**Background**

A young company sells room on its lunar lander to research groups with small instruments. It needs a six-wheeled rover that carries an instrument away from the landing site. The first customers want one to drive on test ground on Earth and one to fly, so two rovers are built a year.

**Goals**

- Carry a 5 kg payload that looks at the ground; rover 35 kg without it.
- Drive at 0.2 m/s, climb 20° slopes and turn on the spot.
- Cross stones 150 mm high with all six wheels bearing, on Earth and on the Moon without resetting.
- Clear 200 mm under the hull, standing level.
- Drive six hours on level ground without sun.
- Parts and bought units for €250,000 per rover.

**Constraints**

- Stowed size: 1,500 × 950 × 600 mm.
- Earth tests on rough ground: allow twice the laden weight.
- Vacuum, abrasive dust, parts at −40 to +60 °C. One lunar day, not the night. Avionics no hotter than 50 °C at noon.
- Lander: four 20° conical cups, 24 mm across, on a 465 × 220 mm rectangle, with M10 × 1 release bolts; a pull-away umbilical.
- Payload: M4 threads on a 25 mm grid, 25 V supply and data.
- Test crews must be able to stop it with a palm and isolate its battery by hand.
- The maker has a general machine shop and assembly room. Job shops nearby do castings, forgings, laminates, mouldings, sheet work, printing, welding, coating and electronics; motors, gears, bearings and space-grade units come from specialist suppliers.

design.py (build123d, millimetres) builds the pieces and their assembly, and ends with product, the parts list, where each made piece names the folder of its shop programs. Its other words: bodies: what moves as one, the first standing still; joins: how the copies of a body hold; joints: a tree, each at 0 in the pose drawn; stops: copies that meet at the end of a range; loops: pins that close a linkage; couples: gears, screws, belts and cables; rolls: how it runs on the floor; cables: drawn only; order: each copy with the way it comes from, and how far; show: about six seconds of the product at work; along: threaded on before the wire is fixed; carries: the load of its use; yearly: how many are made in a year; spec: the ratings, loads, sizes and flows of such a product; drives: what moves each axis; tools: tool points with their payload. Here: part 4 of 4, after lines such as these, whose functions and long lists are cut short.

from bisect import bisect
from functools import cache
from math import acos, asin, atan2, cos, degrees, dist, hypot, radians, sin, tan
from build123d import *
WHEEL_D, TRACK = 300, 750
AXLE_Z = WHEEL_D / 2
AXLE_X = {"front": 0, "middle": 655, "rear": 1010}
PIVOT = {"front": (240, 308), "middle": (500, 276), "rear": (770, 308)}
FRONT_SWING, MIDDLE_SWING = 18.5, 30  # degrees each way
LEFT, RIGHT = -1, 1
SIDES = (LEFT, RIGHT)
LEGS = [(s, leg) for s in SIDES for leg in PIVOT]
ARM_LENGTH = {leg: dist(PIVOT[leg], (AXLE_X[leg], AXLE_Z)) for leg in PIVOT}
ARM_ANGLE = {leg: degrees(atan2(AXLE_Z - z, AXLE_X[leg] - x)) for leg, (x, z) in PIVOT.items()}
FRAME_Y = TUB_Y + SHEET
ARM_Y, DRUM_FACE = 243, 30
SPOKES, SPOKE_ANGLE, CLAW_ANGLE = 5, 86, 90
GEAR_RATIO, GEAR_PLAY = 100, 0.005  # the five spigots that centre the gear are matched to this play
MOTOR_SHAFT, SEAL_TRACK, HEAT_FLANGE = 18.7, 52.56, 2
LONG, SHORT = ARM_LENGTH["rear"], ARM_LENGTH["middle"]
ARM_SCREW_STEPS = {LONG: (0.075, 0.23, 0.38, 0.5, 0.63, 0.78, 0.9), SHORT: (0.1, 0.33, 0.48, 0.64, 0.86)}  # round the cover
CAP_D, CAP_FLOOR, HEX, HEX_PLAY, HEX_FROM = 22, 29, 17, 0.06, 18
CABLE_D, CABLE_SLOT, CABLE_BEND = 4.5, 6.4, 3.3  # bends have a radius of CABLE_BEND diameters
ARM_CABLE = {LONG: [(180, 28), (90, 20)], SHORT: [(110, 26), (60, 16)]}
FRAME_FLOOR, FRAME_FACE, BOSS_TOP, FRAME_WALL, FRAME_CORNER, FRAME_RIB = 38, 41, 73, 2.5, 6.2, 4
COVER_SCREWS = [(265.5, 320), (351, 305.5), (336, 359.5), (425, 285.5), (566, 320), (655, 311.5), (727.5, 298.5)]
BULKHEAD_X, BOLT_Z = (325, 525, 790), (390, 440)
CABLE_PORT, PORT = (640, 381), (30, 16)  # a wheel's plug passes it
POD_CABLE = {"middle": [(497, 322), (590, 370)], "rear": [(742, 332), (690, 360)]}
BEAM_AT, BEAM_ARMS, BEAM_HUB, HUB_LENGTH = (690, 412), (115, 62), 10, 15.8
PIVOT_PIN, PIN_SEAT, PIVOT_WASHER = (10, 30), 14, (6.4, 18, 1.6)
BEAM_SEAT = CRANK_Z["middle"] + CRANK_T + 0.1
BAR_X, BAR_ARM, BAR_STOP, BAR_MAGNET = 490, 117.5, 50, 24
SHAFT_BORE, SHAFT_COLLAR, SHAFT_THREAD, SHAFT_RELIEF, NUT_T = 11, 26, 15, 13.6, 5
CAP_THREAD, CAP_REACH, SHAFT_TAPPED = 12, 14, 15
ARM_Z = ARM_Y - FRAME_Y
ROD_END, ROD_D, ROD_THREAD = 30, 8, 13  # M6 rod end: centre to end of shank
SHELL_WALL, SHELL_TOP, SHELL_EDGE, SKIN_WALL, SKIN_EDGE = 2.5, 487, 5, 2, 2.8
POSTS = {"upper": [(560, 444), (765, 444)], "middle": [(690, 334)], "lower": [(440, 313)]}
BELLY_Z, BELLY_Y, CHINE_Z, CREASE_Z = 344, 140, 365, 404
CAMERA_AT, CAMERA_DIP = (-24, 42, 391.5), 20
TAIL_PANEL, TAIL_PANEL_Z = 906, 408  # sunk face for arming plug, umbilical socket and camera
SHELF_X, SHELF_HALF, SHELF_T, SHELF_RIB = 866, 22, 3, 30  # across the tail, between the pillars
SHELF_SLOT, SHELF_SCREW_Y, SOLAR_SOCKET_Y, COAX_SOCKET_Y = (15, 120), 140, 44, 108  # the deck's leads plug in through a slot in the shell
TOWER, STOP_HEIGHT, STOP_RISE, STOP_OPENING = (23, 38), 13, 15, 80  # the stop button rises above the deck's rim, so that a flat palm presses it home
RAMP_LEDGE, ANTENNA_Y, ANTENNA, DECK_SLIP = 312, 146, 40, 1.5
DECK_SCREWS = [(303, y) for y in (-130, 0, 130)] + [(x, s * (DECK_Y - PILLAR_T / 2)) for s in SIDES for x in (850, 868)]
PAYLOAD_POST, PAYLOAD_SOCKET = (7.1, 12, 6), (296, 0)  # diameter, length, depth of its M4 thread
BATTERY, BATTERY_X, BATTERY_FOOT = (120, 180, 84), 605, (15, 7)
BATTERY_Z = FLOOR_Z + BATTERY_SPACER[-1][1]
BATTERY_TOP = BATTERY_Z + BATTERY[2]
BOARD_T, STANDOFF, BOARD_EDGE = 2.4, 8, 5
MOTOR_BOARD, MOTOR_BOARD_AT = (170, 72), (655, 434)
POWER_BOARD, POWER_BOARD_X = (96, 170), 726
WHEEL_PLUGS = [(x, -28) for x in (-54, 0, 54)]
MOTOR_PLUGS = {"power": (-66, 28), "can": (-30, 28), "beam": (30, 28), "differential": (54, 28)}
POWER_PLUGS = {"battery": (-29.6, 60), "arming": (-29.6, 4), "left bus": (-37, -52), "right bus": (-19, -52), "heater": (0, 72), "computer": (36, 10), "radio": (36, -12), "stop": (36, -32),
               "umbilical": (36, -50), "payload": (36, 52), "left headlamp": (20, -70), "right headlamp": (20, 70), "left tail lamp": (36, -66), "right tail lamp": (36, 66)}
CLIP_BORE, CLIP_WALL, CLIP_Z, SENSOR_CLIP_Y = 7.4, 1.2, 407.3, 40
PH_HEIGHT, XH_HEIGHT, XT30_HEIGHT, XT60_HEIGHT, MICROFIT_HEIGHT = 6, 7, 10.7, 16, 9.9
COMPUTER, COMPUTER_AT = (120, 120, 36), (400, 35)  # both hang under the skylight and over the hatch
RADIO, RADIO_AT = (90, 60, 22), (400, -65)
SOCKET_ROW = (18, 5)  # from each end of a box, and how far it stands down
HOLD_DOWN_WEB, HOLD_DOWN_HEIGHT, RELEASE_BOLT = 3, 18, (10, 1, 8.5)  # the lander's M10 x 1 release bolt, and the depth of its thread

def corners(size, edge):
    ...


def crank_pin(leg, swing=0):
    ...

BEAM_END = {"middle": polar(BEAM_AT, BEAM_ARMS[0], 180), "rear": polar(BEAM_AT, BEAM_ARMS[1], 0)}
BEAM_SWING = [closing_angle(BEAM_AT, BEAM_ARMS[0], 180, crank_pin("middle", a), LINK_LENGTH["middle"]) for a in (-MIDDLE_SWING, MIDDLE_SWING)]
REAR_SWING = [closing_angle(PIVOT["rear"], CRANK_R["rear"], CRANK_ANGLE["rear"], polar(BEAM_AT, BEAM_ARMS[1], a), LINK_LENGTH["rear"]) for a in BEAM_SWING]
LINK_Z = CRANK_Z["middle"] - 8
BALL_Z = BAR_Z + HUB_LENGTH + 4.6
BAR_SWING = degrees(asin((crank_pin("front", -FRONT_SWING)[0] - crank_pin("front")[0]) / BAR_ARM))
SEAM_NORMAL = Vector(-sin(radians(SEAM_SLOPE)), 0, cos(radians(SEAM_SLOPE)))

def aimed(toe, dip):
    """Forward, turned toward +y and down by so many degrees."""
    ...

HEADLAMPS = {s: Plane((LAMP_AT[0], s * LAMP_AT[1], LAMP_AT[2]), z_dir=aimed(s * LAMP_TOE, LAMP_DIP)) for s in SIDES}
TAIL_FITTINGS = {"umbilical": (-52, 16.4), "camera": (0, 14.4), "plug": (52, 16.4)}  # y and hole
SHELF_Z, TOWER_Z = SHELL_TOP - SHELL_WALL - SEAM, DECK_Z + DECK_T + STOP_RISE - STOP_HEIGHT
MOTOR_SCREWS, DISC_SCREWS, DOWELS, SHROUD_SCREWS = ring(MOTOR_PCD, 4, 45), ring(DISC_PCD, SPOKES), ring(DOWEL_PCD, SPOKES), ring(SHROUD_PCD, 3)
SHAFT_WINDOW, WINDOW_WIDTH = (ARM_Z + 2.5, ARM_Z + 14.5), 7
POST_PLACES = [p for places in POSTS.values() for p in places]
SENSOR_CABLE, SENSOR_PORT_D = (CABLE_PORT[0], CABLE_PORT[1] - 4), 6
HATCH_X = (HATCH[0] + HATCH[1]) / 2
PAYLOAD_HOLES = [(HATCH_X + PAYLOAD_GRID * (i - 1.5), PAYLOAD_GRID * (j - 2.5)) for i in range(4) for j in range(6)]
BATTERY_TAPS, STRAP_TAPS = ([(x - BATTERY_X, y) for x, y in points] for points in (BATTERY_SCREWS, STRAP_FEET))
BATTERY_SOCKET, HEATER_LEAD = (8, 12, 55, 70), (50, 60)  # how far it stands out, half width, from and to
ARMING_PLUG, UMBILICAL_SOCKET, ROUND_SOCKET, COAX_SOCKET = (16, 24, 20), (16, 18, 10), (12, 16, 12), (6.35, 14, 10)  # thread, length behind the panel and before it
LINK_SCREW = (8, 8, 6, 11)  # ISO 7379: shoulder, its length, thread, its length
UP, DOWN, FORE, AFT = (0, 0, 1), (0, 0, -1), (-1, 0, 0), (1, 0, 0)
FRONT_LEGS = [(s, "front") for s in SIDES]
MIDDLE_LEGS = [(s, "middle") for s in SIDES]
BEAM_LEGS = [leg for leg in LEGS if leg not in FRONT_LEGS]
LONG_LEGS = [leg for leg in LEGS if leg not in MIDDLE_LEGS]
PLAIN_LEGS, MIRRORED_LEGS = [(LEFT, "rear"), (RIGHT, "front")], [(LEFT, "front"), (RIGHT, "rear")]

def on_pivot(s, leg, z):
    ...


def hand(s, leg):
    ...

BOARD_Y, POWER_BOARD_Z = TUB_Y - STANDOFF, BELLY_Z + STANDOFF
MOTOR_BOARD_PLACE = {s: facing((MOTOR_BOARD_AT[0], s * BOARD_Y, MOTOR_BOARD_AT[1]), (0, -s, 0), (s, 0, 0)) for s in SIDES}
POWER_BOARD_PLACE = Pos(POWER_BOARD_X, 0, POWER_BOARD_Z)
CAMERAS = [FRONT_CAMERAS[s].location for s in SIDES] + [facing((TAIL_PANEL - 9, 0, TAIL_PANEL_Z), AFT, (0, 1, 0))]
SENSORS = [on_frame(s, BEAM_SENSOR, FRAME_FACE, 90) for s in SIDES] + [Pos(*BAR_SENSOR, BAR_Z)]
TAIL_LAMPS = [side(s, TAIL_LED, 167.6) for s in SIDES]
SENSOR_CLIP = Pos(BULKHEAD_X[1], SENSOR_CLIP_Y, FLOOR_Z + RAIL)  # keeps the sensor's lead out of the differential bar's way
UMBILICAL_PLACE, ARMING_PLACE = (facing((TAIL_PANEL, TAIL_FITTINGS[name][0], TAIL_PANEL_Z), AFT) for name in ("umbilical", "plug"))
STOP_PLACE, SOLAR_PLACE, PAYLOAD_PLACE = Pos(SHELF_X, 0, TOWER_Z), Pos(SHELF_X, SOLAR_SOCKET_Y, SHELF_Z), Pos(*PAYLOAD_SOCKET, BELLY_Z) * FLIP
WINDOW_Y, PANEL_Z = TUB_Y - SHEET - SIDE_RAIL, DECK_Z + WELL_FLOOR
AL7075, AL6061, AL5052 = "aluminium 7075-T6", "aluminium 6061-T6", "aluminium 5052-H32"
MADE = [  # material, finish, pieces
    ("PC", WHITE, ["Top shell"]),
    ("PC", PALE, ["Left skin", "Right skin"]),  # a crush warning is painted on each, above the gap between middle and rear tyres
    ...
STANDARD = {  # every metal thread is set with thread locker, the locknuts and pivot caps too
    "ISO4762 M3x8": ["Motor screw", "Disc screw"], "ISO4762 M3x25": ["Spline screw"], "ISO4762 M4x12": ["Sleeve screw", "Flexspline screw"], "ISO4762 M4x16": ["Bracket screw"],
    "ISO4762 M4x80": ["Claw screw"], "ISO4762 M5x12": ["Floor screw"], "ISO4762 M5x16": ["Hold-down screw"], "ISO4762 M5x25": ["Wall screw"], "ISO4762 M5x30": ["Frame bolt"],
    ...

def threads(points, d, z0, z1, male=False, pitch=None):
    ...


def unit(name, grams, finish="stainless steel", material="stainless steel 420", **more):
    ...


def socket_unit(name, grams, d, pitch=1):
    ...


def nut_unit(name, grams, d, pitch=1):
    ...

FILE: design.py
def blanket_unit(name, grams):
    return unit(f"multilayer insulation {name}", grams, "#b9bbbe plastic", "PET")


AXIS = [(0, 0)]
GEARMOTOR = "brushless DC motor 32 mm for vacuum, 24 V 30 W, with 4:1 gearhead, Hall sensors, winding thermistor, encoder and 0.1 N m spring brake that stays open at half voltage"
GEAR_SET = "strain wave reducer set, size 14, 100:1, with Oldham hub and vacuum grease"
HUB_BALLS, ROD_END_NAME = "stainless ball bearing 61810-2Z/C3 50x65x7, vacuum grease", "PTFE-lined rod end ISO 12240-4 M6, female"
HUB_SEAL, PIVOT_SEAL = (f"spring-loaded PTFE lip seal {size} in a stainless case" for size in ("52x65x5", "26x36x4"))
UNITS = {
    "Gearmotor": unit(GEARMOTOR, 324, "black paint", threads=threads(MOTOR_SCREWS, 3, 0, -6)), "Gearmotor shaft": unit(GEARMOTOR, 6, threads=threads(AXIS, 3, MOTOR_SHAFT, MOTOR_SHAFT - 9)),
    "Wave generator": unit(GEAR_SET, 30), "Circular spline": unit(GEAR_SET, 40), "Flexspline": unit(GEAR_SET, 20),
    "Hub bearing inner": unit(HUB_BALLS, 21), "Hub bearing outer": unit(HUB_BALLS, 31), "Pivot bush": unit("PTFE-lined flanged steel bush ISO 3547 20x23x11.5", 11),
    "Link bush": unit("PTFE-lined steel bush ISO 3547 8x10x6", 1.2), "Hub bush": unit("PTFE-lined steel bush ISO 3547 10x12x15, burnished to 10.05 in place", 4),
    "Hub seal": unit(HUB_SEAL, 3, "black plastic", "PTFE"), "Hub seal case": unit(HUB_SEAL, 7, material="stainless steel 430"),
    "Pivot seal": unit(PIVOT_SEAL, 1.5, "black plastic", "PTFE"), "Pivot seal case": unit(PIVOT_SEAL, 3, material="stainless steel 304"),
    "Wear sleeve": unit("hardened and ground wear sleeve for a 52 mm shaft, 8 long", 3),
    "Generator washer": unit("large washer ISO 7093 M3", 0.4), "Pivot washer": unit("large washer ISO 7093 M6", 3),
    "Pivot pin": unit("hardened dowel pin ISO 8735 10x30, tapped M6", 16, threads=threads(AXIS, 6, PIVOT_PIN[1], PIVOT_PIN[1] - 10)),
    "Rod end": unit(ROD_END_NAME, 17, threads=[{"male": False, "d": 6, "pitch": 1, "from": [ROD_END, 0, 0], "to": [ROD_END - 13, 0, 0]}]), "Rod end ball": unit(ROD_END_NAME, 5),
    "Locknut": unit("slotted nut KM 2, M15x1", 11, threads=threads(AXIS, SHAFT_THREAD, 0, NUT_T, pitch=1)),
    "Stop pin": unit("hardened dowel pin ISO 8734 10x30", 18),
    "Payload post": unit("blind self-clinching standoff M4x12", 3, material="stainless steel 303", threads=threads(AXIS, 4, PAYLOAD_POST[1], PAYLOAD_POST[1] - PAYLOAD_POST[2])),
    "Left dust strip": unit("low-outgassing silicone foam strip 8x4, 710 long, left", 4, "grey felt", "foam"), "Right dust strip": unit("low-outgassing silicone foam strip 8x4, 710 long, right", 4, "grey felt", "foam"),
    "Blanking plug": unit("silicone blanking plug for an 8 mm hole", 0.4, "black rubber", "silicone"),
    "Cowl plug": unit("silicone blanking plug for a 30 mm hole", 4, "black rubber", "silicone"),
    "Link screw": unit("shoulder screw ISO 7379 8x8, M6", 10, threads=threads(AXIS, 6, 0, -LINK_SCREW[3], True)),
    "Grommet": unit("slit FKM grommet for a 30 x 16 slot", 4, "black rubber", "rubber FKM"),
    "Sensor grommet": unit("flanged FKM grommet for a 6 mm hole", 0.4, "black rubber", "rubber FKM"),
    "Cable clip": unit("polysulfone cable clip, 7 mm, for epoxy bonding", 0.6, "black plastic", "PPSU"),
    "Belly blanket": blanket_unit("680 x 275", 68), "Deck blanket": blanket_unit("320 x 455", 44), "Battery jacket": blanket_unit("jacket", 42), "Battery mat": blanket_unit("128 x 210", 13),
    "Radiator mirror": unit("sheet of silvered quartz mirror tiles 0.15 thick, absorptance 0.08, emittance 0.8", 85, "#5d7880 paint", "glass"),
    "Gap pad": unit("thermal gap pad 28 x 22, 6 W/m K", 11, "#8d93a0 rubber", "silicone"),
    "Battery": unit("lithium-ion pack 7S5P 25.2 V 16 Ah with protection board, charge tracker and thermistor", 2900, "aluminium", AL6061,
                    threads=threads(BATTERY_TAPS, 4, 0, BATTERY_FOOT[1]) + threads(STRAP_TAPS, 4, BATTERY[2], BATTERY[2] - 8)),
    "Battery heater": unit("polyimide film heater 24 V 10 W with thermostat and thermal fuse", 6, "#c8821e plastic", "PET"),
    "Computer": unit("on-board computer 12 V 10 W with inertial unit, CAN and camera ports", 520, "#c9a84c paint", AL6061, threads=threads(corners(COMPUTER, 6), 3, 0, -8)),
    "Radio": unit("S-band transceiver 12 V 8 W", 190, "#c9a84c paint", AL6061, threads=threads(corners(RADIO, 6), 3, 0, -8)),
    "Antenna": unit("S-band patch antenna 40 x 40", 12, "white plastic", "FR4"),
    "Solar panel": unit("solar panel of triple-junction cells, 0.2 m2, 32 V 65 W", 394, "#232f48 plastic", "FR4"),
    "Camera": unit("camera module 1 megapixel 5 V 1 W", 35, "black plastic", AL6061),
    "Angle sensor": unit("touchless Hall angle sensor 5 V", 4, "black plastic", "PA6"),
    "Lamp": unit("LED lamp 5 mm 12 V 0.3 W with resistor", 1, "clear", "PC"),
    "Headlamp": unit("LED lamp 8 mm 12 V 1 W, 50 degree beam", 3, "clear", "PC"),
    "Stop button": unit("emergency stop button 16 mm, normally closed, 30 V 3 A", 16, "red plastic", "PA6", threads=threads(AXIS, 16, 0, -10, True, 1)),
    "Stop button nut": nut_unit("panel nut M16x1 for the stop button", 2, 16),
    "Arming plug": socket_unit("arming plug in its 16 mm panel socket, 2 contacts 30 V 40 A and 2 contacts 60 V 4 A", 32, 16), "Arming plug nut": nut_unit("panel nut M16x1 for the arming plug", 2, 16),
    "Umbilical socket": socket_unit("pull-away socket 16 mm, 8 contacts, 60 V 3 A", 18, 16), "Umbilical nut": nut_unit("panel nut M16x1 for the umbilical", 2, 16),
    "Solar socket": socket_unit("keyed panel socket M12, 2 contacts, 60 V 4 A", 12, 12), "Payload socket": socket_unit("keyed panel socket M12, 8 contacts, 30 V 2 A", 12, 12),
    "Socket nut": nut_unit("panel nut M12x1", 2, 12),
    "Coax socket": socket_unit("SMA bulkhead socket", 4, COAX_SOCKET[0], 0.706), "Coax nut": nut_unit("panel nut 1/4-36", 0.5, COAX_SOCKET[0], 0.706)}

pieces = {name: {"folder": name.lower().replace(" ", "_").replace("-", "_"), "material": material, "finish": finish} for material, finish, names in MADE for name in names}
pieces |= {name: {"bought": size} for size, names in STANDARD.items() for name in names} | UNITS
pieces["Pivot cap"]["threads"] = threads(AXIS, CAP_THREAD, -2, -CAP_REACH, True, 1)
pieces["Hold-down"]["threads"] = threads(AXIS, RELEASE_BOLT[0], -HOLD_DOWN_HEIGHT, RELEASE_BOLT[2] - HOLD_DOWN_HEIGHT, pitch=RELEASE_BOLT[1])
for name in ("Pivot shaft", "Front pivot shaft"):
    pieces[name]["threads"] = threads(AXIS, CAP_THREAD, ARM_Z + CAP_FLOOR - 0.5, ARM_Z + CAP_FLOOR - 0.5 - SHAFT_TAPPED, pitch=1)


def nth(name, k, each=1):
    """The k-th set of a piece's copies."""
    return [f"{name}-{k * each + i + 1}" for i in range(each)]


def every(name, count):
    return nth(name, 0, count)


def put(names, way, travel=60, **more):
    return {"put": [names] if isinstance(names, str) else names, "from": list(way), "travel": travel, **more}


def moved(names, *path):
    return {"put": [names] if isinstance(names, str) else names, "path": [list(move) for move in path]}


def group(name, first, *steps):
    return {"group": name, "steps": [{"put": [first]}, *steps]}


def point(place, s, y):
    return [place[0], s * y, place[1]]


SIDE_NAME = {LEFT: "left", RIGHT: "right"}
ARM_COPY = dict(zip(PLAIN_LEGS + MIRRORED_LEGS + MIDDLE_LEGS, every("Long arm", 2) + every("Mirrored long arm", 2) + ["Left short arm-1", "Right short arm-1"]))
SHAFT_COPY = dict(zip(FRONT_LEGS + BEAM_LEGS, every("Front pivot shaft", 2) + every("Pivot shaft", 4)))
SPIDER_COPY = dict(zip(LEGS, every("Left spider", 3) + every("Right spider", 3)))
COVER_COPY = dict(zip(LONG_LEGS + MIDDLE_LEGS, every("Long arm cover", 4) + every("Short arm cover", 2)))
COVER_SCREW_COPIES = dict(zip(LONG_LEGS + MIDDLE_LEGS, [nth("Long cover screw", k, len(ARM_SCREW_STEPS[LONG])) for k in range(4)] + [nth("Short cover screw", k, len(ARM_SCREW_STEPS[SHORT])) for k in range(2)]))
RAISE = {"front": [0, 1, 0], "middle": [0, -1, 0], "rear": [0, -1, 0]}  # a positive angle lifts the wheel
ALONG = {leg: Vector(cos(radians(angle)), 0, sin(radians(angle))) for leg, angle in ARM_ANGLE.items()}
SWING = {"front": [-FRONT_SWING, FRONT_SWING], "middle": [-MIDDLE_SWING, MIDDLE_SWING], "rear": sorted(REAR_SWING)}
bodies = {"body": ["Tub-1"], "differential": ["Differential bar-1", "Hub bush-3", "Magnet-3"]}
joins, joints, stops, loops, couples, drives, aside, fitting = [], [], [], [], [], [], [], []

for k, (s, leg) in enumerate(LEGS):
    name, n, j, out, inward = f"{SIDE_NAME[s]} {leg}", k + 1, SIDES.index(s), (0, s, 0), (0, -s, 0)
    arm_copy, shaft, spider, frame = ARM_COPY[s, leg], SHAFT_COPY[s, leg], SPIDER_COPY[s, leg], f"{SIDE_NAME[s].title()} frame-1"
    inner, outer = nth("Hub bearing inner", k, 2), nth("Hub bearing outer", k, 2)
    bodies[f"{name} arm"] = [arm_copy, shaft, COVER_COPY[s, leg], *COVER_SCREW_COPIES[s, leg], f"{leg.title()} crank-{j + 1}", *inner,
                             *nth("Shroud screw", k, 3), *nth("Sleeve screw", k, 6), *nth("Motor screw", k, 4), *nth("Spline screw", k, 6),
                             *(f"{p}-{n}" for p in ("Locknut", "Pivot cap", "Cable liner", "Shroud", "Felt ring", "Motor sleeve", "Wear sleeve", "Hub spacer", "Heat tube", "Motor plate", "Gearmotor", "Circular spline"))]
    bodies[f"{name} wheel"] = [spider, *outer, *nth("Flexspline screw", k, 6), *(c for p in ("Disc screw", "Wheel dowel", "Rim sleeve", "Saddle", "Claw screw") for c in nth(p, k, SPOKES)),
                               *(f"{p}-{n}" for p in ("Hub seal", "Hub seal case", "Hub barrel", "Flexspline", "Clamp ring", "Hub disc", "Upper rim half", "Lower rim half", "Wheel screw", "Hub cap"))]
    bodies[f"{name} rotor"] = [f"{p}-{n}" for p in ("Gearmotor shaft", "Wave generator", "Generator washer", "Generator screw")]
    axle = point((AXLE_X[leg], AXLE_Z), s, TRACK / 2)
    joints += [{"name": f"{name} arm", "type": "hinge", "on": "body", "moves": f"{name} arm", "at": point(PIVOT[leg], s, ARM_Y), "axis": RAISE[leg], "range": SWING[leg], "holds_by": "load"},
               {"name": f"{name} wheel", "type": "hinge", "on": f"{name} arm", "moves": f"{name} wheel", "at": axle, "axis": [0, -1, 0]},
               {"name": f"{name} rotor", "type": "hinge", "on": f"{name} arm", "moves": f"{name} rotor", "at": axle, "axis": [0, -1, 0]}]
    couples.append({"follows": f"{name} rotor", "drive": f"{name} wheel", "ratio": -GEAR_RATIO, "between": [f"Wave generator-{n}", f"Flexspline-{n}"], "unit": True})
    drives.append({"joint": f"{name} wheel", "by": [f"Gearmotor-{n}", f"Gearmotor shaft-{n}"], "rated": 7, "peak": 20, "speed": 76, "brake": True})
    joins += [[c, f"Motor sleeve-{n}", "press"] for c in (*inner, f"Wear sleeve-{n}")] + [[c, f"Hub barrel-{n}", "press"] for c in (*outer, f"Hub seal case-{n}")]
    joins += [[c, frame, "press"] for c in (*nth("Pivot bush", k, 2), f"Pivot seal case-{n}")]
    joins += [[c, f"Hub disc-{n}", "press"] for c in nth("Wheel dowel", k, SPOKES)]
    joins += [[f"Hub cap-{n}", spider, "press"], [f"Felt ring-{n}", f"Shroud-{n}", "glue"], [f"Cable liner-{n}", shaft, "glue"], [f"Upper rim half-{n}", f"Lower rim half-{n}", "weld"]]
    aside += [
        group(f"{name} motor", f"Motor plate-{n}", put([f"Gearmotor-{n}", f"Gearmotor shaft-{n}"], inward, 40), put(nth("Motor screw", k, 4), out, 30), put(f"Wave generator-{n}", out, 25),
              put(f"Generator washer-{n}", out, 10), put(f"Generator screw-{n}", out, 15)),
        group(f"{name} barrel", f"Hub barrel-{n}", put([inner[0], outer[0]], inward, 25), put([f"Hub seal case-{n}", f"Hub seal-{n}"], inward, 15),
              put(f"Hub spacer-{n}", out, 70), put([inner[1], outer[1]], out, 55)),
        group(f"{name} cup", f"Flexspline-{n}", put(f"Clamp ring-{n}", inward, 35)),
        group(f"{name} disc", f"Hub disc-{n}", put(f"@{name} cup", inward, 15), put(nth("Flexspline screw", k, 6), inward, 45), put(nth("Wheel dowel", k, SPOKES), out, 15)),
        group(f"{name} drive", f"Motor sleeve-{n}", put(f"Wear sleeve-{n}", out, 50), put(f"@{name} barrel", out, 50), put(f"@{name} motor", out, 150), put(f"Circular spline-{n}", out, 35),
              put(nth("Spline screw", k, 6), out, 55), put(f"@{name} disc", out, 35), put(nth("Disc screw", k, SPOKES), out, 25)),
        group(f"{name} leg", arm_copy, put(f"Shroud-{n}", out, 30), put(nth("Shroud screw", k, 3), inward, 50), put(f"Felt ring-{n}", out, 15), put(f"@{name} drive", out, 150),
              put(f"Heat tube-{n}", inward, 100), put(nth("Sleeve screw", k, 6), inward, 50)),
        group(f"{name} rim", f"Lower rim half-{n}", put(f"Upper rim half-{n}", UP, 20)),
        group(f"{name} wheel", spider, put(f"@{name} rim", inward, 20), put(nth("Rim sleeve", k, SPOKES), inward, 80),
              put(nth("Saddle", k, SPOKES), inward, 20), put(nth("Claw screw", k, SPOKES), inward, 90))]
    fitting += [put(f"@{name} leg", out, 60), put(f"Pivot cap-{n}", out, 25), moved(COVER_COPY[s, leg], ALONG[leg] * 45, Vector(inward) * 25), put(COVER_SCREW_COPIES[s, leg], inward, 15),
                put(f"@{name} wheel", out, 90), put(f"Wheel screw-{n}", out, 30), put(f"Hub cap-{n}", out, 15)]

joints.append({"name": "differential", "type": "hinge", "on": "body", "moves": "differential", "at": [BAR_X, 0, BALL_Z], "axis": [0, 0, 1], "range": [-BAR_SWING, BAR_SWING], "holds_by": "load"})
stops += [{"joint": "differential", "at": s * BAR_SWING, "between": ["Differential bar-1", f"Stop pin-{5 + j}"]} for j, s in enumerate(SIDES)]
pods = []
for j, s in enumerate(SIDES):
    name, n, out, inward = SIDE_NAME[s], j + 1, (0, s, 0), (0, -s, 0)
    frame, skin, posts = f"{name.title()} frame-1", f"{name.title()} skin-1", [*nth("Upper post", j, 2), f"Middle post-{n}", f"Lower post-{n}"]
    bodies[f"{name} beam"] = [f"Balance beam-{n}", f"Hub bush-{n}", f"Magnet-{n}"]
    joints.append({"name": f"{name} beam", "type": "hinge", "on": "body", "moves": f"{name} beam", "at": point(BEAM_AT, s, FRAME_Y + BEAM_SEAT), "axis": [0, -1, 0], "range": BEAM_SWING, "holds_by": "load"})
    stops += [{"joint": f"{name} beam", "at": at, "between": [f"Balance beam-{n}", stop]} for at, stop in zip(BEAM_SWING, nth("Stop pin", j, 2))]
    steps = []
    for k, leg in enumerate(PIVOT, 3 * j):
        bushes = nth("Pivot bush", k, 2)
        steps += [put(bushes[0], inward, 55), put(bushes[1], out, 20), put([f"Pivot seal case-{k + 1}", f"Pivot seal-{k + 1}"], out, 15), put(SHAFT_COPY[s, leg], out, 140),
                  put(f"Cable liner-{k + 1}", ALONG[leg], 12)]
        steps += [put(f"{leg.title()} crank-{n}", inward, 50), put(f"Locknut-{k + 1}", inward, 40)] if leg != "front" else []
    steps += [put(nth("Stop pin", j, 2), out, 50), put(f"Pivot pin-{n}", out, 50), put(f"@{name} beam", inward, 50), put(f"Pivot washer-{n}", inward, 30), put(f"Pivot screw-{n}", inward, 40)]
    aside += [group(f"{name} beam", f"Balance beam-{n}", put(f"Hub bush-{n}", out, 25), put(f"Magnet-{n}", out, 10)), group(f"{name} skin", skin, put(posts, inward, 75))]
    for leg in BEAM_END:
        k, body, link_copy = BEAM_LEGS.index((s, leg)), f"{name} {leg} link", f"{leg.title()} link-{n}"
        bushes, screws = nth("Link bush", k, 2), nth("Link screw", k, 2)
        bodies[body] = [link_copy, *bushes]
        bodies[f"{name} {leg} arm"].append(screws[0])
        bodies[f"{name} beam"].append(screws[1])
        joints.append({"name": body, "type": "hinge", "on": f"{name} {leg} arm", "moves": body, "at": point(crank_pin(leg), s, FRAME_Y + LINK_Z + 4), "axis": [0, -1, 0]})
        loops.append({"between": [body, f"{name} beam"], "at": point(BEAM_END[leg], s, FRAME_Y + LINK_Z + 4), "axis": [0, -1, 0]})
        joins += [[bush, link_copy, "press"] for bush in bushes]
        aside.append(group(body, link_copy, put(bushes, inward, 15)))
        steps += [put(f"@{body}", inward, 40), put(screws, inward, 50)]
    pods.append(group(f"{name} pod", frame, *steps, put([f"Angle sensor-{n}", f"Sensor grommet-{n}"], out, 45), put(nth("Sensor screw", j, 2), out, 45),
                      put(f"Frame cover-{n}", inward, 60), put(nth("Frame cover screw", j, len(COVER_SCREWS)), inward, 20)))
    ends, balls, nuts, screws = (nth(p, j, 2) for p in ("Rod end", "Rod end ball", "Rod nut", "Rod end screw"))
    bodies[f"{name} rod"] = [f"Push rod-{n}", *ends, *nuts]
    bodies[f"{name} front arm"] += [f"Crank spacer-{n}", balls[0], screws[0]]
    bodies["differential"] += [balls[1], screws[1]]
    joints.append({"name": f"{name} rod", "type": "ball", "on": f"{name} front arm", "moves": f"{name} rod", "at": point(crank_pin("front"), s, BAR_ARM), "axis": [1, 0, 0]})
    loops.append({"between": [f"{name} rod", "differential"], "type": "ball", "at": [BAR_X, s * BAR_ARM, BALL_Z]})
    aside += [group(f"{name} rod", f"Push rod-{n}", put(nuts[0], FORE, 20), put(nuts[1], AFT, 20), put([ends[0], balls[0]], FORE, 20), put([ends[1], balls[1]], AFT, 20)),
              group(f"{name} flank", f"{name.title()} flank-1", put(nth("Flank stud", j, 2), out, 15))]
    joins += [[post, skin, "glue"] for post in posts] + [[pin_copy, frame, "press"] for pin_copy in (*nth("Stop pin", j, 2), f"Pivot pin-{n}")] + [[stud, f"{name.title()} flank-1", "press"] for stud in nth("Flank stud", j, 2)]
    joins += [[plug, "Tub-1" if place in POSTS["upper"] else f"Frame cover-{n}", "press"] for plug, place in zip(nth("Blanking plug", j, 4), POST_PLACES)]
    joins += [[f"Hub bush-{n}", f"Balance beam-{n}", "press"], [f"Magnet-{n}", f"Balance beam-{n}", "glue"], [f"Stop pin-{n + 4}", "Differential bracket-1", "press"],
              [f"{name.title()} headlamp lens-1", "Nose-1", "glue"], [f"{name.title()} tail lamp-1", "Top shell-1", "glue"], [f"Headlamp-{n}", "Nose-1", "glue"], [f"Lamp-{n}", "Tail-1", "glue"],
              [f"Cowl plug-{n}", f"Cowl-{n}", "press"], [f"Strap nut-{n}", f"Heat strap-{n}", "press"],
              [f"Antenna-{n}", "Deck-1", "glue"], [f"Grommet-{n}", "Tub-1", "glue"], [f"Sensor grommet-{n}", frame, "glue"], [f"{name.title()} dust strip-1", "Top shell-1", "glue"]]
joins += [[c, "Tub-1", "press"] for c in every("Standoff", 12) + every("Hatch nut", 4)] + [[c, "Payload hatch-1", "press"] for c in every("Payload post", len(PAYLOAD_HOLES))]  # these and the flank studs are self-clinching
joins += [["Hub bush-3", "Differential bar-1", "press"], ["Magnet-3", "Differential bar-1", "glue"], ["Solar panel-1", "Deck-1", "glue"], ["Battery heater-1", "Battery-1", "glue"]]
joins += [["Pivot pin-3", "Differential bracket-1", "press"], ["Hood post-1", "Top shell-1", "glue"], ["Radiator mirror-1", "Radiator-1", "glue"], ["Deck blanket-1", "Deck-1", "glue"]]
joins += [[c, "Battery-1", "glue"] for c in ("Battery mat-1", "Battery jacket-1")] + [[c, "Tub-1", "glue"] for c in ("Belly blanket-1", *every("Gap pad", 6))]
joins += [[c, f"Bulkhead-{k % 2 + 1}", "glue"] for k, c in enumerate(every("Cable clip", 4))] + [["Cable clip-5", "Bulkhead-2", "glue"]]


def each_side(make):
    return [step for j, s in enumerate(SIDES) for step in make(j, SIDE_NAME[s], Vector(0, s, 0))]


order = [
    *aside, *pods,
    group("bar", "Differential bar-1", put("Hub bush-3", UP, 25), put("Magnet-3", DOWN, 15)),
    group("differential", "Differential bracket-1", put(["Stop pin-5", "Stop pin-6", "Pivot pin-3"], UP, 25), put("Angle sensor-3", UP, 20), put(nth("Sensor screw", 2, 2), UP, 20), put("@bar", UP, 25),
          put("Pivot washer-3", UP, 10), put("Pivot screw-3", UP, 20)),
    group("middle bulkhead", "Bulkhead-2", put("@differential", FORE, 20), put(every("Bracket screw", 2), AFT, 25), moved("Cable clip-5", (0, 0, 10), (25, 0, 0))),
    group("nose", "Nose-1", put(every("Camera", 2), -aimed(0, CAMERA_DIP), 170), put(every("Camera screw", 4), -aimed(0, CAMERA_DIP), 170),
          *each_side(lambda j, name, out: [put(f"{name.title()} headlamp lens-1", out, 40), moved(f"Headlamp-{j + 1}", HEADLAMPS[SIDES[j]].z_dir * -20, (0, 0, 60))])),
    group("tail", "Tail-1", put("Camera-3", FORE, 130), put(nth("Camera screw", 2, 2), FORE, 130), put(["Umbilical socket-1", "Arming plug-1"], AFT, 140),
          put(["Umbilical nut-1", "Arming plug nut-1", "Stop button nut-1"], FORE, 130), put(["Stop button-1", "Solar socket-1", *every("Coax socket", 2)], UP, 55),
          moved(["Socket nut-1", *every("Coax nut", 2)], (0, 0, -35), (-100, 0, 0)), *each_side(lambda j, name, out: [moved(f"Lamp-{j + 1}", out * -20, (0, 0, 30))])),
    group("rear bulkhead", "Bulkhead-3", put("@tail", AFT, 20), put(every("Tail screw", 4), FORE, 30)),
    group("battery", "Battery-1", put("Battery heater-1", UP, 10), put("Battery mat-1", DOWN, 10), put("Battery jacket-1", UP, 100)),
    *(group(f"strap {n}", f"Heat strap-{n}", put(f"Strap nut-{n}", DOWN, 10)) for n in (1, 2)),
    group("radiator", "Radiator-1", put("Radiator mirror-1", UP, 10), put(["Computer-1", "Radio-1"], DOWN, 20), put(every("Box screw", 8), UP, 15)),
    group("top", "Top shell-1", put("@radiator", UP, 50), put(every("Tie screw", 2), UP, 15), put(every("Tie nut", 2), DOWN, 40), put("Ramp-1", SEAM_NORMAL, 40), put(every("Ramp screw", 3), -SEAM_NORMAL, 100),
          put(every("Pillar", 2), UP, 20), put(every("Pillar screw", 4), DOWN, 40), put(["Left tail lamp-1", "Right tail lamp-1", "Left dust strip-1", "Right dust strip-1", "Hood post-1"], DOWN, 60)),
    group("deck", "Deck-1", put(["Solar panel-1", *every("Antenna", 2)], UP, 15), put("Deck blanket-1", DOWN, 10)),
    group("hatch", "Payload hatch-1", put(every("Payload post", len(PAYLOAD_HOLES)), UP, 15)),
    {"put": ["Tub-1"]}, put(every("Hatch nut", 4), UP, 150), put(nth("Standoff", 2, 4), DOWN, 15), *each_side(lambda j, name, out: [put(nth("Standoff", j, 4), out, 15)]),
    put("Payload socket-1", DOWN, 25), put("Socket nut-2", UP, 150), put("Bulkhead-1", UP, 150), put("@middle bulkhead", UP, 150), put("@rear bulkhead", AFT, 30),
    put(every("Hold-down", 4), DOWN, 15), put(every("Hold-down screw", 4) + every("Floor screw", 2) + every("Bracket foot screw", 4), DOWN, 40), put("@nose", FORE, 30), put(every("Nose screw", 2), DOWN, 20),
    *each_side(lambda j, name, out: [
        put(f"Nose screw-{j + 3}", out, 20), moved(f"Wall screw-{j + 1}", out * -35, (25, 0, 0), (0, 0, 60)), put(f"Wall nut-{j + 1}", out, 15),
        put(f"@{name} flank", out, 20), moved(nth("Flank nut", j, 2), out * -20, (0, 0, 120)),
        put(f"@{name} pod", out, 90), moved(nth("Frame bolt", j, 4)[:2], out * -40, (25, 0, 0), (0, 0, 120)), moved(nth("Frame bolt", j, 4)[2:], out * -40, (-25, 0, 0), (0, 0, 120)),
        put(f"@{name} skin", out, 80), *(moved(nth(p, j, 4)[part], out * -by, (0, 0, rise)) for p, by in (("Post screw", 65), ("Blanking plug", 15)) for part, rise in ((slice(2), 60), (slice(2, 4), -80))),
        moved(f"Grommet-{j + 1}", out * -25, (0, 0, 120)), moved(f"Crank spacer-{j + 1}", out * -60, (0, 0, -60)), moved(f"Cowl-{j + 1}", out * -60, (0, 0, -60)), put(nth("Cowl screw", j, 4), UP, 150),
        moved(f"Front crank-{j + 1}", out * -19, (0, 0, 200)), put(f"Locknut-{3 * j + 1}", -out, 50), put(f"Cowl plug-{j + 1}", -out, 15),
        moved(f"@{name} rod", (0, 0, 1), out * -40, (0, 0, 45), (-120, 0, 0), (0, 0, 0.1)), moved(f"Rod end screw-{2 * j + 1}", out * -25, (0, 0, 120)), put(f"Rod end screw-{2 * j + 2}", UP, 120),
        moved(nth("Cable clip", j, 2), out * -10, (25, 0, 0), (0, 0, 100)), moved(nth("Gap pad", j, 3), out * -20, (0, 0, 100)),
        moved(f"Motor board-{j + 1}", out * -20, (0, 0, 100)), moved(nth("Board screw", j, 4), out * -20, (0, 0, 100))]),
    put("Power board-1", UP, 150), put(nth("Board screw", 2, 4), UP, 150), put(every("Battery spacer", 4), UP, 150), put("@battery", UP, 150),
    put(every("Nylon washer", 10)[6:], DOWN, 10), put(every("Battery screw", 4), DOWN, 25), put("@strap 1", UP, 70), put("@strap 2", UP, 70), put(every("Strap screw", 2), UP, 70),
    put("@top", UP, 180), put(every("Nylon washer", 6) + nth("Nylon washer", 5, 2), UP, 60), put(every("Radiator screw", 6) + every("Shelf screw", 2) + nth("Strap screw", 1, 2), UP, 60), put("Hood screw-1", DOWN, 25),
    put("@deck", UP, 40), put(every("Deck screw", len(DECK_SCREWS)), UP, 20),
    put("Belly blanket-1", DOWN, 100), put("@hatch", DOWN, 20), put(every("Hatch screw", 4), DOWN, 15), *fitting]


def cable(d, *stretches):
    """Straight runs joined by bends; each stretch is a body and the corners that it carries."""
    way = [(body, Vector(corner)) for body, *bends in stretches for corner in bends]
    runs = [(b - a).normalized() for (_, a), (_, b) in zip(way, way[1:])]
    through = [(*way[0], runs[0])]
    for (body, corner), u, v in zip(way[1:], runs, runs[1:]):
        reach = CABLE_BEND * d * tan(radians(u.get_angle(v) / 2))
        through += [(body, corner - u * reach, u), (body, corner + v * reach, v)]
    return {"d": d, "finish": "black rubber", "through": [[body, list(at), list(run)] for body, at, run in [*through, (*way[-1], runs[-1])]]}


def on(place, *points):
    return [(place * Pos(*p)).position for p in points]


def to_motor_board(s, plug, height, turn_y):
    """The last bend, at turn_y from the centre plane, and the plug."""
    return on(MOTOR_BOARD_PLACE[s], (*plug, BOARD_Y - turn_y), (*plug, BOARD_T + height))


def to_power_board(name, turn_z, height=XH_HEIGHT):
    """The last bend, at the height turn_z, and the plug."""
    return on(POWER_BOARD_PLACE, (*POWER_PLUGS[name], turn_z - POWER_BOARD_Z), (*POWER_PLUGS[name], BOARD_T + height))


def through_clips(s, z):
    """Along the wall, clear of the push rod and the differential bar."""
    return [(x, s * (WINDOW_Y - CLIP_WALL - CLIP_BORE / 2), z) for x in (BULKHEAD_X[0] - 25, BULKHEAD_X[1] + 16)]


def wheel_cable(s, leg):
    """From the motor through the arm and its hollow shaft; the middle and rear ones go on through the pod and the grommet.

    It is threaded while pod and hull are open, and then gets its plug at the motor's end; so a leg comes off by its cover, this plug and its cap.
    It takes up the arm's swing by twisting in the shaft.
    """
    length, plug, low = ARM_LENGTH[leg], WHEEL_PLUGS[::s][list(PIVOT).index(leg)], SHAFT_WINDOW[1] - ARM_Z - WINDOW_WIDTH / 2
    in_arm = on(on_pivot(s, leg, ARM_Z), (length - 14, 0, 14.5), (length - 38, 0, 14.5), *((x, hand(s, leg) * y, low) for x, y in ARM_CABLE[SHORT if leg == "middle" else LONG]), (34, 0, low), (-2.8, 0, low))
    if leg == "front":
        z = MOTOR_BOARD_AT[1] + plug[1]
        in_body = [point(PIVOT[leg], s, 100), point((PIVOT[leg][0], z), s, 100), *through_clips(s, z), (574, s * 106, z), *to_motor_board(s, plug, MICROFIT_HEIGHT, 106)]
    else:
        port = (CABLE_PORT[0] + (3.3 if leg == "rear" else -3.3), CABLE_PORT[1] + 1.5)
        in_body = [point(PIVOT[leg], s, FRAME_Y + 5), *(point(p, s, FRAME_Y + 5) for p in POD_CABLE[leg]), point(port, s, FRAME_Y + 18), point(port, s, 124), *to_motor_board(s, plug, MICROFIT_HEIGHT, 124)]
    return cable(CABLE_D, (f"{SIDE_NAME[s]} {leg} arm", *in_arm), ("body", *in_body))


def hull_cable(d, *bends):
    return cable(d, ("body", *bends))


def box_socket(size, at, row, y):
    """A socket in the front (-1) or rear (1) row of a box, and the bend under it."""
    x = at[0] + row * (size[0] / 2 - SOCKET_ROW[0])
    return [(x, y, SHELL_TOP - size[2] - SOCKET_ROW[1]), (x, y, LOW_LANE)]


def from_box(size, at, y, lane):
    """From a rear socket up into a lane over the battery."""
    socket, bend = box_socket(size, at, 1, y)
    return [socket, bend, (bend[0] + 45, y, LOW_LANE), (BULKHEAD_X[1], lane, HIGH_LANE)]


def from_computer(y, lane):
    return from_box(COMPUTER, COMPUTER_AT, y, lane)


def on_shelf(*points):
    """Points (y, z) in the plane of the pillars."""
    return [(SHELF_X, y, z) for y, z in points]


LOW_LANE, HIGH_LANE = 428, 458
PACK_SOCKET, PACK_SOCKET_Z = BATTERY_X + BATTERY[0] / 2 + BATTERY_SOCKET[0], BATTERY_Z + sum(BATTERY_SOCKET[2:]) / 2
HEATER_AT = (BATTERY_X + HEATER_LEAD[0], HEATER_LEAD[1])
# Rails
#   Pack, 25.2 V: Battery-1 to the power board's 25 A fuse, then out and back through the arming plug, 2 x 2.5 mm2. With the plug pulled all that follows is dead.
#   Charge: Solar panel-1, 32 V 2 A, through the solar socket, out and back through the arming plug's smaller contacts, and the pack's tracker; or the lander, 29.4 V 2 A, through the umbilical, a fuse and a diode.
#   Motor buses, 25.2 V, 8.7 A each at peak: a transistor and a 10 A fuse on the power board to each motor board, 2 x 1.5 mm2.
#   Logic, 25.2 V, 2 A fuse: feeds 12 V 2 A (computer, radio, four lamps) and 5 V 2 A (three cameras, through the computer's ports).
#   Payload, 25.2 V, 1.5 A fuse: to the payload socket. A loop in the umbilical holds logic and payload off until it is pulled away.
#   Heater, 25.2 V, 0.4 A: its own fuse, live in transit too. Each motor board makes its own 5 V 1 A for controller, encoders and sensors.
# Drivers and inputs
#   Each of the six motors (1 A, 2.8 A peak): an L6235PD on its side's motor board. Its brake (0.1 A to release, then pulsed to half voltage): a transistor and a 0.25 A fuse beside it.
#   Its Hall sensors go to the L6235PD, its encoder and thermistor to the board's controller. One cable of 3 x 0.35 and 11 x 0.06 mm2 carries all.
#   Beam sensors: the angle input of their side's motor board. Differential sensor: the right board's second input.
#   Stop button: in series with the computer's watchdog in the gates of the bus transistors, so either drops both buses and lets the brakes close.
#   Motor boards: CAN to the computer, with a TVS array at each plug. Cameras, radio, payload and umbilical: the computer's ports. Antennas: coaxial cable to the radio. There is no fan.
# No lead hangs on the top: computer and radio are plugged through the hatch, and the deck's three leads on the tail's shelf.
cables = [wheel_cable(*leg) for leg in LEGS] + [
    hull_cable(6, (PACK_SOCKET, 5, PACK_SOCKET_Z), (POWER_BOARD_X + POWER_PLUGS["battery"][0], 5, PACK_SOCKET_Z), *to_power_board("battery", PACK_SOCKET_Z, XT60_HEIGHT)),
    hull_cable(6, *on(ARMING_PLACE, (0, 0, -ARMING_PLUG[1]), (0, 0, -60)), *to_power_board("arming", 396, XT60_HEIGHT)),
    hull_cable(3.5, *on_shelf((2 * SOLAR_SOCKET_Y, PANEL_Z), (2 * SOLAR_SOCKET_Y, 512), (SOLAR_SOCKET_Y, 512), (SOLAR_SOCKET_Y, SHELF_Z + ROUND_SOCKET[2]))),
    hull_cable(3.5, *on_shelf((SOLAR_SOCKET_Y, SHELF_Z - ROUND_SOCKET[1]), (SOLAR_SOCKET_Y, 438)), (780, 30, 432), (700, -7, PACK_SOCKET_Z), (PACK_SOCKET, -7, PACK_SOCKET_Z)),
    hull_cable(2.5, *((x, TAIL_FITTINGS["plug"][0], TAIL_PANEL_Z + 4.6) for x in (TAIL_PANEL - ARMING_PLUG[1], SHELF_X + 3.5)),
               *((SHELF_X + 3.5, SOLAR_SOCKET_Y, z) for z in (450, SHELF_Z - ROUND_SOCKET[1]))),  # the solar lead's loop through the arming plug
    hull_cable(5, *to_motor_board(LEFT, MOTOR_PLUGS["power"], XT30_HEIGHT, 118)[::-1], *to_power_board("left bus", 446, XT30_HEIGHT)),
    hull_cable(5, *to_motor_board(RIGHT, MOTOR_PLUGS["power"], XT30_HEIGHT, 118)[::-1], (690, 100, 448), *to_power_board("right bus", 448, XT30_HEIGHT)),
    hull_cable(4.5, *from_computer(14, 8), (690, 8, HIGH_LANE), *to_power_board("computer", 425)),
    hull_cable(3, *from_box(RADIO, RADIO_AT, -58, -36), (700, -36, HIGH_LANE), *to_power_board("radio", 440)),
    hull_cable(3, *box_socket(RADIO, RADIO_AT, -1, -50), *box_socket(COMPUTER, COMPUTER_AT, -1, -12)[::-1]),
    hull_cable(3.5, *from_computer(28, 20), (740, 20, HIGH_LANE), *on(CAMERAS[2], (0, 0, -45), (0, 0, -18))),
    hull_cable(3, *on_shelf((0, TOWER_Z - 34), (0, 440)), *to_power_board("stop", 430, PH_HEIGHT)),
    hull_cable(3, *on(UMBILICAL_PLACE * Pos(0, -2.5), (0, 0, -UMBILICAL_SOCKET[1]), (0, 0, -50)), *to_power_board("umbilical", 400)),
    hull_cable(3, *from_computer(0, -8), (740, -8, HIGH_LANE), *on(UMBILICAL_PLACE * Pos(0, 2.5), (0, 0, -50), (0, 0, -UMBILICAL_SOCKET[1]))),
    hull_cable(3, *on(PAYLOAD_PLACE * Pos(0, -2.5), (0, 0, -ROUND_SOCKET[1]), (0, 0, -52)), (345, 90, 400), (470, 90, 420), (BULKHEAD_X[1], 82, HIGH_LANE), (700, 82, HIGH_LANE), *to_power_board("payload", 440, MICROFIT_HEIGHT)),
    hull_cable(3, *box_socket(COMPUTER, COMPUTER_AT, -1, 2), *on(PAYLOAD_PLACE * Pos(0, 2.5), (0, 0, -66), (0, 0, -ROUND_SOCKET[1]))),
    hull_cable(2.5, (*HEATER_AT, BATTERY_TOP + 0.4), (*HEATER_AT, BATTERY_TOP + 12), *to_power_board("heater", BATTERY_TOP + 12, MICROFIT_HEIGHT)),
    hull_cable(2.5, *on(SENSORS[2], (0, 5, 3.3), (0, SENSOR_CLIP_Y - BAR_MAGNET, 3.3)), *on(SENSOR_CLIP, (13.5, 0, 4)), (538.5, 104, 385), (709, 104, 410),
               *to_motor_board(RIGHT, MOTOR_PLUGS["differential"], XH_HEIGHT, 104))]
for j, s in enumerate(SIDES):
    cables += [
        hull_cable(3, *from_computer((-12, 42)[j], s * 28), (605, s * 28, HIGH_LANE), *to_motor_board(s, MOTOR_PLUGS["can"], XH_HEIGHT, 100)),
        hull_cable(2.5, *on(SENSORS[j], (0, 0, 4.5), (0, 0, 17)), point(SENSOR_CABLE, s, FRAME_Y + FRAME_FACE + 17), point(SENSOR_CABLE, s, 112), *to_motor_board(s, MOTOR_PLUGS["beam"], XH_HEIGHT, 112)),
        hull_cable(3.5, *box_socket(COMPUTER, COMPUTER_AT, -1, (16, 44)[j]), *on(CAMERAS[j], (0, 0, -50), (0, 0, -18))),
        hull_cable(2.2, *on_shelf((s * ANTENNA_Y, PANEL_Z), (s * ANTENNA_Y, 510), (s * COAX_SOCKET_Y, 510), (s * COAX_SOCKET_Y, SHELF_Z + COAX_SOCKET[2]))),
        hull_cable(2.2, *from_box(RADIO, RADIO_AT, (-84, -72)[j], (-84, -76)[j]), (735, (-84, -76)[j], HIGH_LANE), *on_shelf((s * COAX_SOCKET_Y, 434), (s * COAX_SOCKET_Y, SHELF_Z - COAX_SOCKET[1]))),
        hull_cable(2.5, *on(HEADLAMPS[s].location, (0, 0, -1.5), (0, 0, -30)), (140, s * 135, 415), *through_clips(s, CLIP_Z + 2.3), (575, s * 98, 420), (700, s * 98, 420), *to_power_board(f"{SIDE_NAME[s]} headlamp", 400)),
        hull_cable(2.5, *on(TAIL_LAMPS[j], (0, 0, 0), (0, 0, -40)), (895, s * 125, 446), *to_power_board(f"{SIDE_NAME[s]} tail lamp", 440))]

product = {
    "name": "Six-wheeled lunar rover",
    "yearly": 2,
    "pieces": pieces, "bodies": bodies, "joins": joins, "joints": joints, "stops": stops, "loops": loops, "couples": couples, "drives": drives, "order": order, "cables": cables,
    "rolls": {"along": [-1, 0, 0], "wheels": [[f"{SIDE_NAME[s]} {leg} wheel", f"Lower rim half-{k + 1}", f"Upper rim half-{k + 1}"] for k, (s, leg) in enumerate(LEGS)]},
    "tools": [{"on": "Payload hatch-1", "at": [HATCH_X, 0, BELLY_Z - PAYLOAD_POST[1]], "payload_kg": 5}],
    "carries": [{"on": ["Payload hatch-1"], "newtons": 50}],
    "show": [{"move": {"roll": 350}, "seconds": 2, "steady": True}, {"light": True, "seconds": 0.5}, {"move": {"roll": 700}, "seconds": 2, "steady": True},
             {"move": {"roll": 450}, "seconds": 1.5}],
    "spec": {"grams": 35000, "size": [1310, TRACK + 91, TOWER_Z + STOP_HEIGHT], "volts": 25.2, "hot": {"Battery heater-1": 25}, "mates": [["Hold-down-1", "M10x1"]]}}
